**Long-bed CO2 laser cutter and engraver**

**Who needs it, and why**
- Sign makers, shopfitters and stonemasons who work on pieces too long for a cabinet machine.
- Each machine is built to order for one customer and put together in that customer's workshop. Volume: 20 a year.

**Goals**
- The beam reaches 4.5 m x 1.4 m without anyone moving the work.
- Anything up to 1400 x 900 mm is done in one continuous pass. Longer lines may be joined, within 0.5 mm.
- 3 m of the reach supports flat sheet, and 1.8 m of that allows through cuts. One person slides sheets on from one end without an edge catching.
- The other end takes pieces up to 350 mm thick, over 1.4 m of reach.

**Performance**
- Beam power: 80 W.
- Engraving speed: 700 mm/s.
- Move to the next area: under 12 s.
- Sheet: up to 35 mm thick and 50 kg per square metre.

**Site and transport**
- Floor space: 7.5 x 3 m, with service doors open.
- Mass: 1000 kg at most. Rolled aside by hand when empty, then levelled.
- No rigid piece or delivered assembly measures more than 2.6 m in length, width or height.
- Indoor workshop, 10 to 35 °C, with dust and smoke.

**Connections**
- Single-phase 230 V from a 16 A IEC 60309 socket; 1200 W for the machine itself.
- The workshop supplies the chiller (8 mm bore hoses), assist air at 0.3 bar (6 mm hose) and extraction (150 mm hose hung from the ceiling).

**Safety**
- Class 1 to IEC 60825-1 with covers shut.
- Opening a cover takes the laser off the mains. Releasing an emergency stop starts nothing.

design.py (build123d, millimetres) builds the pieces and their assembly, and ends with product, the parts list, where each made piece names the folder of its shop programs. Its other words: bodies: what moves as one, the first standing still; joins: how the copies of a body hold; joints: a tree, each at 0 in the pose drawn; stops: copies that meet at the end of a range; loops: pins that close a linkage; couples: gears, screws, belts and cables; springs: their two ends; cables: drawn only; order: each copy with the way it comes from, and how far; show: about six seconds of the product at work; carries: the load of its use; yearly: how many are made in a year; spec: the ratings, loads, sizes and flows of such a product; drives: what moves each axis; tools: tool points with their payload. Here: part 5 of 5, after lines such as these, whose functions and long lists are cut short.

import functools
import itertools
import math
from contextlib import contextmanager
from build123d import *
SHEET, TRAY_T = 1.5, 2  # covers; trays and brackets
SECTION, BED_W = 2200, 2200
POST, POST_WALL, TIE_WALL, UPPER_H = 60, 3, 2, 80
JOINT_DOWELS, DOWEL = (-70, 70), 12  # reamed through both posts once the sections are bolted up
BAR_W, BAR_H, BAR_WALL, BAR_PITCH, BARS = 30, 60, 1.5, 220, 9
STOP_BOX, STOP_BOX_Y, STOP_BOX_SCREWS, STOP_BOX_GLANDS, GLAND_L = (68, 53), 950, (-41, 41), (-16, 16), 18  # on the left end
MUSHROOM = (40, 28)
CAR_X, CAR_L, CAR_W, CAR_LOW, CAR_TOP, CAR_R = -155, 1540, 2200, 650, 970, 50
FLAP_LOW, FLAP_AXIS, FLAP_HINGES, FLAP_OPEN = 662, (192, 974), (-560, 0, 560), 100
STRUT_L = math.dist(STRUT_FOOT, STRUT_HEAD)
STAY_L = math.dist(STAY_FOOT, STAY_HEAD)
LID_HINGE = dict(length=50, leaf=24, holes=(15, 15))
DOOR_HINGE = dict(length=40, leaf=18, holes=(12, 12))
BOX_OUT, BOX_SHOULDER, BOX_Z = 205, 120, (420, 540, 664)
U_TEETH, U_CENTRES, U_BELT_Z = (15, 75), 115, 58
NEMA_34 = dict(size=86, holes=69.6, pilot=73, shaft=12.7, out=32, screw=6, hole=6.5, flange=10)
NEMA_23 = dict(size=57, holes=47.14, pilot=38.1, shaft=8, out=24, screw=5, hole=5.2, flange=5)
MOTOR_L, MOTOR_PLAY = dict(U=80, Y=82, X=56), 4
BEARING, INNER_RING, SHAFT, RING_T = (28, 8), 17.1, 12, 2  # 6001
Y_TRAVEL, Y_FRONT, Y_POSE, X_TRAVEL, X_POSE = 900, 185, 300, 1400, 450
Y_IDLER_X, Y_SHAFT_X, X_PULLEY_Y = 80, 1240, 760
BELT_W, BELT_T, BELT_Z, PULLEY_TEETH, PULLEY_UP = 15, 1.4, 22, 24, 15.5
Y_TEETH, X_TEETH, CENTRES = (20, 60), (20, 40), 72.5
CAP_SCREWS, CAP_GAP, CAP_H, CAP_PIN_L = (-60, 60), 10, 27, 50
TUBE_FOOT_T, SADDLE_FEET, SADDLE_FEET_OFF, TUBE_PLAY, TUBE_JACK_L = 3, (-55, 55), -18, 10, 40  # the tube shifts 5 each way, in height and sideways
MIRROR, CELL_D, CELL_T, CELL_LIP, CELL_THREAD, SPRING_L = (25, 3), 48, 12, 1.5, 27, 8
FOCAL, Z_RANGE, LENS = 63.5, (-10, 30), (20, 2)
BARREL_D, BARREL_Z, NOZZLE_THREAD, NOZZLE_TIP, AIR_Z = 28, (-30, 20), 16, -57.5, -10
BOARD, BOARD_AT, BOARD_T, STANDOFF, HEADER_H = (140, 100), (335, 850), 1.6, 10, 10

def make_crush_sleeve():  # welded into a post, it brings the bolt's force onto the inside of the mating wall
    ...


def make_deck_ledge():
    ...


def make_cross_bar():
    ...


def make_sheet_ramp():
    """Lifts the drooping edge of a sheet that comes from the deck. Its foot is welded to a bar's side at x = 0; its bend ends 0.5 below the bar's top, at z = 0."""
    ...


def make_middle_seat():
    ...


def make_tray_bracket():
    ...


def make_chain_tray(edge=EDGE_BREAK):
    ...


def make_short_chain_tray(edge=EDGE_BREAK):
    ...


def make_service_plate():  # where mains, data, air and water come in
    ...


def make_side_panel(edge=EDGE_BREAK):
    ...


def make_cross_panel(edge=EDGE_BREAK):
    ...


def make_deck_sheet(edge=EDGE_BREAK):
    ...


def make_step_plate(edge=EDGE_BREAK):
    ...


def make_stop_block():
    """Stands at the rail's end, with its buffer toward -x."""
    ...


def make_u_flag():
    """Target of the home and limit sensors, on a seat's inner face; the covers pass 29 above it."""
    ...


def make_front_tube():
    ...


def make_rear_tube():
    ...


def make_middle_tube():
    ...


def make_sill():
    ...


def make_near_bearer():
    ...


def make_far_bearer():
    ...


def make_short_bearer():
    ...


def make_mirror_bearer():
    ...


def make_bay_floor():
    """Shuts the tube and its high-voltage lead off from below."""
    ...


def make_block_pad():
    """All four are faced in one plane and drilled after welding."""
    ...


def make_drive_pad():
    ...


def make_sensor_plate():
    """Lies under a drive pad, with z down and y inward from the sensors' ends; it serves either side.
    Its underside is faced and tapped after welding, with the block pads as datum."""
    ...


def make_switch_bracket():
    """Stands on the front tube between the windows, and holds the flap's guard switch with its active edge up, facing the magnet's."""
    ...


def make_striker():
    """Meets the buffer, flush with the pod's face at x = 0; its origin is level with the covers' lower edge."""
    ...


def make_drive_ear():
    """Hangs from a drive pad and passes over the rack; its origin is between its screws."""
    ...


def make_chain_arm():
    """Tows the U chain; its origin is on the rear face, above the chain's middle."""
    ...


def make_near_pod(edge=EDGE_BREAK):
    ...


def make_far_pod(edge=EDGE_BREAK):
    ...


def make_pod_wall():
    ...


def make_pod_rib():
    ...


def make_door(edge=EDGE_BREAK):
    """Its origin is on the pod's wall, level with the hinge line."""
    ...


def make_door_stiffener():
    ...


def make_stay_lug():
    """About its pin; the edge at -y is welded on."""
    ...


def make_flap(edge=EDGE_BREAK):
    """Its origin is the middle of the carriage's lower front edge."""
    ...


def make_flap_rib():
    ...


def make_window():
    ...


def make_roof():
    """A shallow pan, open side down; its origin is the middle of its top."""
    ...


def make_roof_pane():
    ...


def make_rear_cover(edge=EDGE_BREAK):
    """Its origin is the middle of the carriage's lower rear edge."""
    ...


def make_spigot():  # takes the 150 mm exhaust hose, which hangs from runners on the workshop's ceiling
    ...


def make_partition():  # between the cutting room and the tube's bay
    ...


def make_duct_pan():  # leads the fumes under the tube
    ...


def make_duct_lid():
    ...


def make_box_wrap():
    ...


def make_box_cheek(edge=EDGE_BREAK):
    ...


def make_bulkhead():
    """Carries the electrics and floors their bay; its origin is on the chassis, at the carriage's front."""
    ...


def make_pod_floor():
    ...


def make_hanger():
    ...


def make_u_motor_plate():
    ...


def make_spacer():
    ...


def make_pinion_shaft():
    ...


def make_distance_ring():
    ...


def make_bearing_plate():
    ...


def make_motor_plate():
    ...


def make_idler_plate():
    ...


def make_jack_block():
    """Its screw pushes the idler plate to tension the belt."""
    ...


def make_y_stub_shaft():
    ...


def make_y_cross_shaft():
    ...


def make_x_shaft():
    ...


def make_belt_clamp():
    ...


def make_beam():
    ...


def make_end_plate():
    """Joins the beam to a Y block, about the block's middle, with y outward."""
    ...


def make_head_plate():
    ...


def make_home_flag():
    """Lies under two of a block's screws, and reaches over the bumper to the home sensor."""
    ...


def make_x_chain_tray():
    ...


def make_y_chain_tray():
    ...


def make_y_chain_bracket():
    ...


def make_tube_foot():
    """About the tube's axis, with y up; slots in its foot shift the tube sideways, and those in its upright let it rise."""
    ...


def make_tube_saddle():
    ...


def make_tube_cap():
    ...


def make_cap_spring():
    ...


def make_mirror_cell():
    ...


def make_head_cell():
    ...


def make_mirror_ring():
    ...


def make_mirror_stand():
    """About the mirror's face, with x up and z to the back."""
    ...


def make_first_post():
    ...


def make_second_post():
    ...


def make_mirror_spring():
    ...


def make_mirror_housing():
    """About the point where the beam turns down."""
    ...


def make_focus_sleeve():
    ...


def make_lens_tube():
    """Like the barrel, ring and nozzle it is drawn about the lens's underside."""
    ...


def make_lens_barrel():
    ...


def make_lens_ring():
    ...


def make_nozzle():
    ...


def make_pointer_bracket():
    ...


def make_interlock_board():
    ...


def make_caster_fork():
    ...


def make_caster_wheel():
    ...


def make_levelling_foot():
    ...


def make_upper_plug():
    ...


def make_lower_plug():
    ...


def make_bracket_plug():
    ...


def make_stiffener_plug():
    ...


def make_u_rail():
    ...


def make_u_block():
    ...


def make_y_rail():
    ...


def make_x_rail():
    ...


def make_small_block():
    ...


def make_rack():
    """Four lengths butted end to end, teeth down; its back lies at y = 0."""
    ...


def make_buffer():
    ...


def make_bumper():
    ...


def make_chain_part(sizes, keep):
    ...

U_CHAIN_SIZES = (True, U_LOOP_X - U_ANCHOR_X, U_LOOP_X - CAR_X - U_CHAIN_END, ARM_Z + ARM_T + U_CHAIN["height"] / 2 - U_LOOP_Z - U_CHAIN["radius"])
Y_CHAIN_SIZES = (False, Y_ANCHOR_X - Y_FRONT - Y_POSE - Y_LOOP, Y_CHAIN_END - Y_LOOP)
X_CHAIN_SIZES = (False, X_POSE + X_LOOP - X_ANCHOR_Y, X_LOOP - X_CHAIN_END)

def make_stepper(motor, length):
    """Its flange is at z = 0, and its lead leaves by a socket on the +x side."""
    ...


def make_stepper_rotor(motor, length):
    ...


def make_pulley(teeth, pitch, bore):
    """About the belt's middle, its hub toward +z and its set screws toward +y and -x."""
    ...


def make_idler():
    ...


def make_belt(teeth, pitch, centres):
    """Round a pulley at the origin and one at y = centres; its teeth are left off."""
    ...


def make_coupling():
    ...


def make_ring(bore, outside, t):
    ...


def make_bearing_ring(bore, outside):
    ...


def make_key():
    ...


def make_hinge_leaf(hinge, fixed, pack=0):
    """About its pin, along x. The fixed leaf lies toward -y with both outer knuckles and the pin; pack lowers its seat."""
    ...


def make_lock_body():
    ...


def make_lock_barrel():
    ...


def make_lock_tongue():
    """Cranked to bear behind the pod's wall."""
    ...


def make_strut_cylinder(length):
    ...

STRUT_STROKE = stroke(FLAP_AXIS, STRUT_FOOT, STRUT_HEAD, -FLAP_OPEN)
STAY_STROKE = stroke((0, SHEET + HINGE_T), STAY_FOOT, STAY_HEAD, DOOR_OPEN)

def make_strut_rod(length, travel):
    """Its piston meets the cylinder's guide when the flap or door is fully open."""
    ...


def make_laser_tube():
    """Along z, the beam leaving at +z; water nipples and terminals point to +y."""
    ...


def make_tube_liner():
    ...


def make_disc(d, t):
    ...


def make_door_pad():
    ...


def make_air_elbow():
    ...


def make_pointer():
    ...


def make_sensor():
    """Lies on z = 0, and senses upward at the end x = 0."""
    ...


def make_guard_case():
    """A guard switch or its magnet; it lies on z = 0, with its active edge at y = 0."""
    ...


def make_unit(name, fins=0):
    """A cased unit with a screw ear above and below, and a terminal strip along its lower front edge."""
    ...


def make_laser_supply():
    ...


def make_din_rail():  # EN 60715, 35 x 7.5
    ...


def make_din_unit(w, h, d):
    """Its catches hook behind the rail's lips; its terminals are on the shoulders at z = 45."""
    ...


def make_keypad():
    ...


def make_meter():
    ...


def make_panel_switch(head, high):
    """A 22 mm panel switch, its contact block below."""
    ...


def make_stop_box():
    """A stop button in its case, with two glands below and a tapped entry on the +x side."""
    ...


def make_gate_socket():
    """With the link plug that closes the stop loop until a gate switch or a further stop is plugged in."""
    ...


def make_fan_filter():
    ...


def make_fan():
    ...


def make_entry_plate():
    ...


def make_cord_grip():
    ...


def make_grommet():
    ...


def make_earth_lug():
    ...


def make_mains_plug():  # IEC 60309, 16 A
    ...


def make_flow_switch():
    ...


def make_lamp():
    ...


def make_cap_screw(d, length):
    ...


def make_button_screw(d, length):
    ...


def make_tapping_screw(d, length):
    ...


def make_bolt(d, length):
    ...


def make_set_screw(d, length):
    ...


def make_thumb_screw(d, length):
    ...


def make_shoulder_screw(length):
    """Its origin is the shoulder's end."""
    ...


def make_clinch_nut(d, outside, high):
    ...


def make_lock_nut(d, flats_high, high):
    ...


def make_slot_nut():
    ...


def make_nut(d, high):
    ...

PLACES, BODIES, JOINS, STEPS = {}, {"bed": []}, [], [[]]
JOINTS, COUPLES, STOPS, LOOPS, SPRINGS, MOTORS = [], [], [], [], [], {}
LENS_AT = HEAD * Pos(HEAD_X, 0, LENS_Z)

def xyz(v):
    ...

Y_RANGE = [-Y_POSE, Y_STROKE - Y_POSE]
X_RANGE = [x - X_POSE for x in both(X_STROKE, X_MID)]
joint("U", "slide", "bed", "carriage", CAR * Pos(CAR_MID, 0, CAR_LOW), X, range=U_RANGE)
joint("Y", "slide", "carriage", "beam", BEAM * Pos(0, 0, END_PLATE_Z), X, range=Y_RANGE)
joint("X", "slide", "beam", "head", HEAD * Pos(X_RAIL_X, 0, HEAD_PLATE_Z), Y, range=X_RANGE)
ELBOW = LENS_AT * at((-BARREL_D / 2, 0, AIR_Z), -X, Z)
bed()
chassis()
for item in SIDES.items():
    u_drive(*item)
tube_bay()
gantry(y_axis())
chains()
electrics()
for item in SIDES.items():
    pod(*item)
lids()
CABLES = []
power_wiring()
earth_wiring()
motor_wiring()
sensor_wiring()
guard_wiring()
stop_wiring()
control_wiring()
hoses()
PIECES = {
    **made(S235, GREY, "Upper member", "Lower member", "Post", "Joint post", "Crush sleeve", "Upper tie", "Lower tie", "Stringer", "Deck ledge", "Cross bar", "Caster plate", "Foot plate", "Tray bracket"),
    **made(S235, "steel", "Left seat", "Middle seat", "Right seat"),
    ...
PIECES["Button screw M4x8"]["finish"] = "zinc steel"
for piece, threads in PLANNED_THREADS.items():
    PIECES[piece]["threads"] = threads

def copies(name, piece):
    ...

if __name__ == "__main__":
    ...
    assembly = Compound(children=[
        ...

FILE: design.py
        *copies("Tray bracket", make_tray_bracket()),  # Tray bracket
        *copies("Chain tray", make_chain_tray()),  # Chain tray
        *copies("Short chain tray", make_short_chain_tray()),  # Short chain tray
        *copies("Clinch nut M4", make_clinch_nut(4, 7.9, 2)),  # Clinch nut M4
        *copies("Service plate", make_service_plate()),  # Service plate
        *copies("Earth stud", make_disc(5, 12)),  # Earth stud
        *copies("Lock washer", make_ring(5.3, 10, 1)),  # Lock washer
        *copies("Earth lug", make_earth_lug()),  # Earth lug
        *copies("Nut M5", make_nut(5, 4.7)),  # Nut M5
        *copies("Bracket plug", make_bracket_plug()),  # Bracket plug
        *copies("Crush sleeve", make_crush_sleeve()),  # Crush sleeve
        *copies("Caster fork", make_caster_fork()),  # Caster fork
        *copies("Caster wheel", make_caster_wheel()),  # Caster wheel
        *copies("Hex bolt M8x16", make_bolt(8, 16)),  # Hex bolt M8x16
        *copies("Levelling foot", make_levelling_foot()),  # Levelling foot
        *copies("Nut M16", make_nut(16, 14.8)),  # Nut M16
        *copies("Side panel", make_side_panel()),  # Side panel
        *copies("Button screw M3x6", make_button_screw(3, 6)),  # Button screw M3x6
        *copies("End panel", make_cross_panel()),  # End panel
        *copies("Tapping screw 3.5x9.5", make_tapping_screw(3.5, 9.5)),  # Tapping screw 3.5x9.5
        *copies("Well panel", make_cross_panel()),  # Well panel
        *copies("Upper plug", make_upper_plug()),  # Upper plug
        *copies("Lower plug", make_lower_plug()),  # Lower plug
        *copies("Step plate", make_step_plate()),  # Step plate
        *copies("Cross bar", make_cross_bar()),  # Cross bar
        *copies("Sheet ramp", make_sheet_ramp()),  # Sheet ramp
        *copies("Middle seat", make_middle_seat()),  # Middle seat
        *copies("Deck ledge", make_deck_ledge()),  # Deck ledge
        *copies("Deck sheet", make_deck_sheet()),  # Deck sheet
        *copies("Washer M10", make_ring(10.5, 20, 2)),  # Washer M10
        *copies("Hex bolt M10x150", make_bolt(10, 150)),  # Hex bolt M10x150
        *copies("Nut M10", make_nut(10, 8.4)),  # Nut M10
        *copies("Dowel 12x120", make_disc(DOWEL, 2 * POST)),  # Dowel 12x120
        *copies("Stop box", make_stop_box()),  # Stop box
        *copies("Gate socket", make_gate_socket()),  # Gate socket
        *copies("Entry plate", make_entry_plate()),  # Entry plate
        *copies("Tapping screw 3.5x13", make_tapping_screw(3.5, 13)),  # Tapping screw 3.5x13
        *copies("Mains plug", make_mains_plug()),  # Mains plug
        *copies("U rail", make_u_rail()),  # U rail
        *copies("Cap screw M5x25", make_cap_screw(5, 25)),  # Cap screw M5x25
        *copies("Rack", make_rack()),  # Rack
        *copies("Cap screw M6x20", make_cap_screw(6, 20)),  # Cap screw M6x20
        *copies("U block", make_u_block()),  # U block
        *copies("Stop block", make_stop_block()),  # Stop block
        *copies("Buffer", make_buffer()),  # Buffer
        *copies("Cap screw M6x45", make_cap_screw(6, 45)),  # Cap screw M6x45
        *copies("U flag", make_u_flag()),  # U flag
        *copies("Front tube", make_front_tube()),  # Front tube
        *copies("Rear tube", make_rear_tube()),  # Rear tube
        *copies("Sill", make_sill()),  # Sill
        *copies("Middle tube", make_middle_tube()),  # Middle tube
        *copies("Short bearer", make_short_bearer()),  # Short bearer
        *copies("Mirror bearer", make_mirror_bearer()),  # Mirror bearer
        *copies("Bay floor", make_bay_floor()),  # Bay floor
        *copies("Near bearer", make_near_bearer()),  # Near bearer
        *copies("Block pad", make_block_pad()),  # Block pad
        *copies("Drive pad", make_drive_pad()),  # Drive pad
        *copies("Drive ear", make_drive_ear()),  # Drive ear
        *copies("Sensor plate", make_sensor_plate()),  # Sensor plate
        *copies("Striker", make_striker()),  # Striker
        *copies("Far bearer", make_far_bearer()),  # Far bearer
        *copies("Cap screw M5x16", make_cap_screw(5, 16)),  # Cap screw M5x16
        *copies("Sensor", make_sensor()),  # Sensor
        *copies("Button screw M3x25", make_button_screw(3, 25)),  # Button screw M3x25
        *copies("Switch bracket", make_switch_bracket()),  # Switch bracket
        *copies("Bracket stud", make_disc(4, 20)),  # Bracket stud
        *copies("Guard switch", make_guard_case()),  # Guard switch
        *copies("Hanger", make_hanger()),  # Hanger
        *copies("Bearing outer ring", make_bearing_ring(INNER_RING + 0.1, BEARING[0])),  # Bearing outer ring
        *copies("Bearing inner ring", make_bearing_ring(SHAFT, INNER_RING)),  # Bearing inner ring
        *copies("Pinion shaft", make_pinion_shaft()),  # Pinion shaft
        *copies("Distance ring", make_distance_ring()),  # Distance ring
        *copies("Key", make_key()),  # Key
        *copies("Pulley 75T", make_pulley(U_TEETH[1], 5, SHAFT)),  # Pulley 75T
        *copies("Set screw M4x5", make_set_screw(4, 5)),  # Set screw M4x5
        *copies("Spacer", make_spacer()),  # Spacer
        *copies("U motor plate", make_u_motor_plate()),  # U motor plate
        *copies("U motor", make_stepper(NEMA_34, MOTOR_L["U"])),  # U motor
        *copies("U rotor", make_stepper_rotor(NEMA_34, MOTOR_L["U"])),  # U rotor
        *copies("Pulley 15T", make_pulley(U_TEETH[0], 5, NEMA_34["shaft"])),  # Pulley 15T
        *copies("Cap screw M6x25", make_cap_screw(6, 25)),  # Cap screw M6x25
        *copies("Lock nut M6", make_lock_nut(6, 5.2, 7)),  # Lock nut M6
        *copies("U belt", make_belt(U_TEETH, 5, U_CENTRES)),  # U belt
        *copies("Cap screw M6x60", make_cap_screw(6, 60)),  # Cap screw M6x60
        *copies("Washer M8", make_ring(8.4, 16, 1.6)),  # Washer M8
        *copies("Cap screw M8x25", make_cap_screw(8, 25)),  # Cap screw M8x25
        *copies("Duct pan", make_duct_pan()),  # Duct pan
        *copies("Duct lid", make_duct_lid()),  # Duct lid
        *copies("Partition", make_partition()),  # Partition
        *copies("Lamp", make_lamp()),  # Lamp
        *copies("Flow switch", make_flow_switch()),  # Flow switch
        *copies("Button screw M4x8", make_button_screw(4, 8)),  # Button screw M4x8
        *copies("Laser supply", make_laser_supply()),  # Laser supply
        *copies("Tube foot", make_tube_foot()),  # Tube foot
        *copies("Washer M5", make_ring(5.3, 10, 1)),  # Washer M5
        *copies("Cap screw M5x12", make_cap_screw(5, 12)),  # Cap screw M5x12
        *copies("Tube saddle", make_tube_saddle()),  # Tube saddle
        *copies("Hex bolt M5x40", make_bolt(5, TUBE_JACK_L)),  # Hex bolt M5x40
        *copies("Washer M6", make_ring(6.4, 12, 1.6)),  # Washer M6
        *copies("Cap screw M6x16", make_cap_screw(6, 16)),  # Cap screw M6x16
        *copies("Laser tube", make_laser_tube()),  # Laser tube
        *copies("Tube liner", make_tube_liner()),  # Tube liner
        *copies("Terminal boot", make_ring(5.8, 16, 22)),  # Terminal boot
        *copies("Hose clip", make_ring(11, 14, 6)),  # Hose clip
        *copies("Tube cap", make_tube_cap()),  # Tube cap
        *copies("Cap spring", make_cap_spring()),  # Cap spring
        *copies("Shoulder screw 8x50", make_shoulder_screw(CAP_PIN_L)),  # Shoulder screw 8x50
        *copies("Set screw M8x20", make_set_screw(8, 20)),  # Set screw M8x20
        *copies("First post", make_first_post()),  # First post
        *copies("Mirror stand", make_mirror_stand()),  # Mirror stand
        *copies("Mirror spring", make_mirror_spring()),  # Mirror spring
        *copies("Mirror cell", make_mirror_cell()),  # Mirror cell
        *copies("Mirror", make_disc(*MIRROR)),  # Mirror
        *copies("Mirror ring", make_mirror_ring()),  # Mirror ring
        *copies("Thumb screw M3x20", make_thumb_screw(3, 20)),  # Thumb screw M3x20
        *copies("Set screw M3x16", make_set_screw(3, 16)),  # Set screw M3x16
        *copies("Y rail", make_y_rail()),  # Y rail
        *copies("Cap screw M4x16", make_cap_screw(4, 16)),  # Cap screw M4x16
        *copies("Y block", make_small_block()),  # Y block
        *copies("Bumper", make_bumper()),  # Bumper
        *copies("Button screw M5x20", make_button_screw(5, 20)),  # Button screw M5x20
        *copies("Bearing plate", make_bearing_plate()),  # Bearing plate
        *copies("Motor plate", make_motor_plate()),  # Motor plate
        *copies("Y stub shaft", make_y_stub_shaft()),  # Y stub shaft
        *copies("Pulley 24T", make_pulley(PULLEY_TEETH, 3, SHAFT)),  # Pulley 24T
        *copies("Pulley 60T", make_pulley(Y_TEETH[1], 3, SHAFT)),  # Pulley 60T
        *copies("Y motor", make_stepper(NEMA_23, MOTOR_L["Y"])),  # Y motor
        *copies("Y rotor", make_stepper_rotor(NEMA_23, MOTOR_L["Y"])),  # Y rotor
        *copies("Pulley 20T", make_pulley(Y_TEETH[0], 3, NEMA_23["shaft"])),  # Pulley 20T
        *copies("Lock nut M5", make_lock_nut(5, 4.7, 6.2)),  # Lock nut M5
        *copies("Y motor belt", make_belt(Y_TEETH, 3, CENTRES)),  # Y motor belt
        *copies("Coupling", make_coupling()),  # Coupling
        *copies("Y cross shaft", make_y_cross_shaft()),  # Y cross shaft
        *copies("Cap screw M4x12", make_cap_screw(4, 12)),  # Cap screw M4x12
        *copies("Idler plate", make_idler_plate()),  # Idler plate
        *copies("Idler", make_idler()),  # Idler
        *copies("Shoulder screw 8x25", make_shoulder_screw(25)),  # Shoulder screw 8x25
        *copies("Jack block", make_jack_block()),  # Jack block
        *copies("Y belt", make_belt((PULLEY_TEETH, PULLEY_TEETH), 3, Y_SHAFT_X - Y_IDLER_X)),  # Y belt
        *copies("Y chain tray", make_y_chain_tray()),  # Y chain tray
        *copies("Clinch nut M3", make_clinch_nut(3, 6.3, 1.5)),  # Clinch nut M3
        *copies("Beam", make_beam()),  # Beam
        *copies("Slot nut", make_slot_nut()),  # Slot nut
        *copies("X rail", make_x_rail()),  # X rail
        *copies("X block", make_small_block()),  # X block
        *copies("X shaft", make_x_shaft()),  # X shaft
        *copies("Pulley 40T", make_pulley(X_TEETH[1], 3, SHAFT)),  # Pulley 40T
        *copies("X motor", make_stepper(NEMA_23, MOTOR_L["X"])),  # X motor
        *copies("X rotor", make_stepper_rotor(NEMA_23, MOTOR_L["X"])),  # X rotor
        *copies("X motor belt", make_belt(X_TEETH, 3, CENTRES)),  # X motor belt
        *copies("X belt", make_belt((PULLEY_TEETH, PULLEY_TEETH), 3, 2 * X_PULLEY_Y)),  # X belt
        *copies("End plate", make_end_plate()),  # End plate
        *copies("X chain tray", make_x_chain_tray()),  # X chain tray
        *copies("Button screw M5x10", make_button_screw(5, 10)),  # Button screw M5x10
        *copies("Home flag", make_home_flag()),  # Home flag
        *copies("Cap screw M4x14", make_cap_screw(4, 14)),  # Cap screw M4x14
        *copies("Belt clamp", make_belt_clamp()),  # Belt clamp
        *copies("Y chain bracket", make_y_chain_bracket()),  # Y chain bracket
        *copies("Button screw M8x10", make_button_screw(8, 10)),  # Button screw M8x10
        *copies("Second post", make_second_post()),  # Second post
        *copies("Head plate", make_head_plate()),  # Head plate
        *copies("Mirror housing", make_mirror_housing()),  # Mirror housing
        *copies("Focus sleeve", make_focus_sleeve()),  # Focus sleeve
        *copies("Cap screw M4x20", make_cap_screw(4, 20)),  # Cap screw M4x20
        *copies("Head cell", make_head_cell()),  # Head cell
        *copies("Thumb screw M3x25", make_thumb_screw(3, 25)),  # Thumb screw M3x25
        *copies("Set screw M3x20", make_set_screw(3, 20)),  # Set screw M3x20
        *copies("Lens barrel", make_lens_barrel()),  # Lens barrel
        *copies("Lens", make_disc(*LENS)),  # Lens
        *copies("Lens ring", make_lens_ring()),  # Lens ring
        *copies("Lens tube", make_lens_tube()),  # Lens tube
        *copies("Air elbow", make_air_elbow()),  # Air elbow
        *copies("Pointer bracket", make_pointer_bracket()),  # Pointer bracket
        *copies("Pointer", make_pointer()),  # Pointer
        *copies("Pointer nut", make_nut(8, 4)),  # Pointer nut
        *copies("Nozzle", make_nozzle()),  # Nozzle
        *copies("Cap screw M4x5", make_cap_screw(4, 5)),  # Cap screw M4x5
        *copies("Thumb screw M4x10", make_thumb_screw(4, 10)),  # Thumb screw M4x10
        *copies("U chain run", make_chain_part(U_CHAIN_SIZES, Keep.BOTTOM)),  # U chain run
        *copies("U chain loop", make_chain_part(U_CHAIN_SIZES, Keep.TOP)),  # U chain loop
        *copies("Cord grip", make_cord_grip()),  # Cord grip
        *copies("Button screw M4x30", make_button_screw(4, 30)),  # Button screw M4x30
        *copies("Y chain run", make_chain_part(Y_CHAIN_SIZES, Keep.BOTTOM)),  # Y chain run
        *copies("Y chain loop", make_chain_part(Y_CHAIN_SIZES, Keep.TOP)),  # Y chain loop
        *copies("X chain run", make_chain_part(X_CHAIN_SIZES, Keep.BOTTOM)),  # X chain run
        *copies("X chain loop", make_chain_part(X_CHAIN_SIZES, Keep.TOP)),  # X chain loop
        *copies("Bulkhead", make_bulkhead()),  # Bulkhead
        *copies("Standoff", make_ring(3, 4.2, STANDOFF)),  # Standoff
        *copies("Grommet", make_grommet()),  # Grommet
        *copies("Controller", make_unit("controller")),  # Controller
        *copies("Small driver", make_unit("X driver", 7)),  # Small driver
        *copies("U driver", make_unit("near U driver", 10)),  # U driver
        *copies("Logic supply", make_unit("logic supply")),  # Logic supply
        *copies("Motor supply", make_unit("motor supply")),  # Motor supply
        *copies("Mains filter", make_unit("filter")),  # Mains filter
        *copies("Interlock board", make_interlock_board()),  # Interlock board
        *copies("DIN rail", make_din_rail()),  # DIN rail
        *copies("Button screw M4x6", make_button_screw(4, 6)),  # Button screw M4x6
        *copies("Terminals", make_din_unit(50, 50, 48)),  # Terminals
        *copies("Contactor", make_din_unit(45, 80, 75)),  # Contactor
        *copies("Breaker", make_din_unit(36, 82, 70)),  # Breaker
        *copies("Laser contactor", make_din_unit(18, 82, 66)),  # Laser contactor
        *copies("Pod floor", make_pod_floor()),  # Pod floor
        *copies("Near pod", make_near_pod()),  # Near pod
        *copies("Pod wall", make_pod_wall()),  # Pod wall
        *copies("Pod rib", make_pod_rib()),  # Pod rib
        *copies("Stay lug", make_stay_lug()),  # Stay lug
        *copies("Switch stud", make_disc(4, 20)),  # Switch stud
        *copies("Door", make_door()),  # Door
        *copies("Door stiffener", make_door_stiffener()),  # Door stiffener
        *copies("Stiffener plug", make_stiffener_plug()),  # Stiffener plug
        *copies("Painted earth stud", make_disc(5, 12)),  # Painted earth stud
        *copies("Door lug", make_stay_lug()),  # Door lug
        *copies("Magnet stud", make_disc(4, 20)),  # Magnet stud
        *copies("Guard magnet", make_guard_case()),  # Guard magnet
        *copies("Door hinge base", make_hinge_leaf(DOOR_HINGE, True, SHEET)),  # Door hinge base
        *copies("Door hinge leaf", make_hinge_leaf(DOOR_HINGE, False)),  # Door hinge leaf
        *copies("Stay tube", make_strut_cylinder(STAY_L)),  # Stay tube
        *copies("Stay rod", make_strut_rod(STAY_L, STAY_STROKE)),  # Stay rod
        *copies("Lock body", make_lock_body()),  # Lock body
        *copies("Lock barrel", make_lock_barrel()),  # Lock barrel
        *copies("Panel nut", make_nut(22, 4)),  # Panel nut
        *copies("Lock tongue", make_lock_tongue()),  # Lock tongue
        *copies("Washer M4", make_ring(4.3, 9, 0.8)),  # Washer M4
        *copies("Stop button", make_panel_switch(*MUSHROOM)),  # Stop button
        *copies("Reset button", make_panel_switch(20, 10)),  # Reset button
        *copies("Key switch", make_panel_switch(20, 14)),  # Key switch
        *copies("Push button", make_panel_switch(20, 10)),  # Push button
        *copies("Keypad", make_keypad()),  # Keypad
        *copies("Fan", make_fan()),  # Fan
        *copies("Fan filter", make_fan_filter()),  # Fan filter
        *copies("Button screw M4x40", make_button_screw(4, 40)),  # Button screw M4x40
        *copies("Lock nut M4", make_lock_nut(4, 3.2, 5)),  # Lock nut M4
        *copies("Chain arm", make_chain_arm()),  # Chain arm
        *copies("Box wrap", make_box_wrap()),  # Box wrap

        *copies("Box cheek", make_box_cheek()),  # Box cheek
        *copies("Door pad", make_door_pad()),  # Door pad
        *copies("Far pod", make_far_pod()),  # Far pod
        *copies("Meter", make_meter()),  # Meter
        *copies("Rear cover", make_rear_cover()),  # Rear cover
        *copies("Spigot", make_spigot()),  # Spigot
        *copies("Flap", make_flap()),  # Flap
        *copies("Flap rib", make_flap_rib()),  # Flap rib
        *copies("Stud", make_disc(4, 12)),  # Stud
        *copies("Window", make_window()),  # Window
        *copies("Nut M4", make_nut(4, 3.2)),  # Nut M4
        *copies("Strut cylinder", make_strut_cylinder(STRUT_L)),  # Strut cylinder
        *copies("Strut rod", make_strut_rod(STRUT_L, STRUT_STROKE)),  # Strut rod
        *copies("Shoulder screw 8x20", make_shoulder_screw(20)),  # Shoulder screw 8x20
        *copies("Nut M6", make_nut(6, 5.2)),  # Nut M6
        *copies("Roof", make_roof()),  # Roof
        *copies("Lid hinge base", make_hinge_leaf(LID_HINGE, True)),  # Lid hinge base
        *copies("Lid hinge leaf", make_hinge_leaf(LID_HINGE, False)),  # Lid hinge leaf
        *copies("Roof pane", make_roof_pane()),  # Roof pane
    ])

product = {
    "name": "Long-bed CO2 laser cutter",
    "yearly": 20,
    "pieces": PIECES,
    "bodies": BODIES,
    # Welds are MIG fillets on tube and bar, and TIG stitches on sheet. Set screws, idler axles and the screws on beam and head take thread locker
    # The X and Y shafts are bonded in their bearings with retaining compound; the door pads are self-adhesive
    "joins": JOINS,
    "joints": JOINTS,
    "stops": STOPS,
    "loops": LOOPS,
    "couples": COUPLES,
    "springs": SPRINGS,
    # Rated forces are about 0.4 and peaks 0.9 of what the holding torque gives, after friction:
    # U 4.5 N m x 5 on a 15 mm pinion radius, each side; Y 2.2 N m x 3 and X 1.2 N m x 2 on an 11.5 mm pulley radius
    "drives": [
        {"joint": "U", "by": MOTORS["U"], "rated": 600, "peak": 1350, "speed": 100, "brake": False},  # the far motor gives as much again
        {"joint": "Y", "by": MOTORS["Y"], "rated": 200, "peak": 500, "speed": 330, "brake": False},
        {"joint": "X", "by": MOTORS["X"], "rated": 70, "peak": 190, "speed": 700, "brake": False},
    ],
    "tools": [{"on": "Nozzle-1", "at": xyz((LENS_AT * Pos(0, 0, NOZZLE_TIP)).position), "payload_kg": 0}],  # the beam cuts without force
    # Supply rails
    #   230 V 10 A: mains cord in the U chain > terminals > breaker > filter > terminals > logic supply, and contactor > motor supply and laser contactor > laser supply
    #   48 V 5 A: motor supply > the four drivers, 2 x 1.5 mm2 each
    #   24 V 3.2 A: logic supply > interlock board (2 A fuse) > both contactors' coils, fan and lamp, and through relay K4 the controller with its sensors
    #   5 V 0.1 A: interlock board > pointer;  22 kV 28 mA: laser supply > tube > milliammeter > laser supply
    # Motors, open loop, without brakes or encoders; each driver has a step and direction lead from the controller
    #   U near and far, 4.2 A: a DM860 each, 4 x 1 mm2 through the pod floors into the side boxes
    #   Y 3 A and X 2.8 A: a DM542 each, 4 x 0.75 mm2; X through the Y chain
    # Inputs and outputs, 0.25 to 0.5 mm2
    #   two U limits, a U home for each motor, Y home, X home (through the Y chain), start button and keypad > controller
    #   guard switches of flap and both doors, first contacts in series > laser contactor's coil: an open cover takes the laser supply off the mains
    #   their second contacts in series > relay K1, flow switch > relay K2; both in series > the controller's enable and the laser supply's protect input
    #   key switch, the carriage's two stop buttons, and the bed's two with their gate sockets (through the U chain), all in series > reset button > contactor's coil, K3 and K4
    #   K3 holds that coil across the reset button. A stop cuts drives, laser and controller, so the job is gone; releasing it starts nothing: reset, homing and start must follow
    #   fan, lamp (through its button) and pointer (through the Y and X chains) < interlock board
    "cables": CABLES,
    "order": STEPS[0],
    "show": [
        {"move": {"flap": FLAP_OPEN, "Y": Y_RANGE[0] + 20, "focus lock": 180}, "seconds": 0.8},
        {"move": {"Z": 10}, "seconds": 0.3},
        {"move": {"focus lock": 0}, "seconds": 0.2},
        {"move": {"X": X_RANGE[0] + 20}, "seconds": 1.2},
        {"move": {"Y": Y_RANGE[1] - 20}, "seconds": 1},
        {"move": {"X": 0, "Y": 0, "flap": 0}, "seconds": 1.2},
        {"move": {"U": -2 * Y_TRAVEL}, "seconds": 1.5},
        {"move": {"X": -X_TRAVEL / 2, "Y": Y_TRAVEL / 3}, "seconds": 0.8},
    ],
    "carries": [{"on": [f"Cross bar-{k + 1}" for k in range(2 * BARS)], "newtons": 4200}],  # 50 kg of sheet a square metre
    "spec": {
        "grams": 850000,
        "size": [3 * SECTION + 3 + STOP_BOX[1] + MUSHROOM[1], BED_W + 2 * BOX_OUT, CAR_TOP + 10],
        "volts": 230,
        "watts": 1200,
        "flows": [{"of": "air", "bar": 0.3, "in": xyz((ELBOW * Pos(12, 0, 11)).position), "out": xyz((LENS_AT * Pos(0, 0, NOZZLE_TIP + 2)).position), "bore": 2}],  # assist air
    },
}
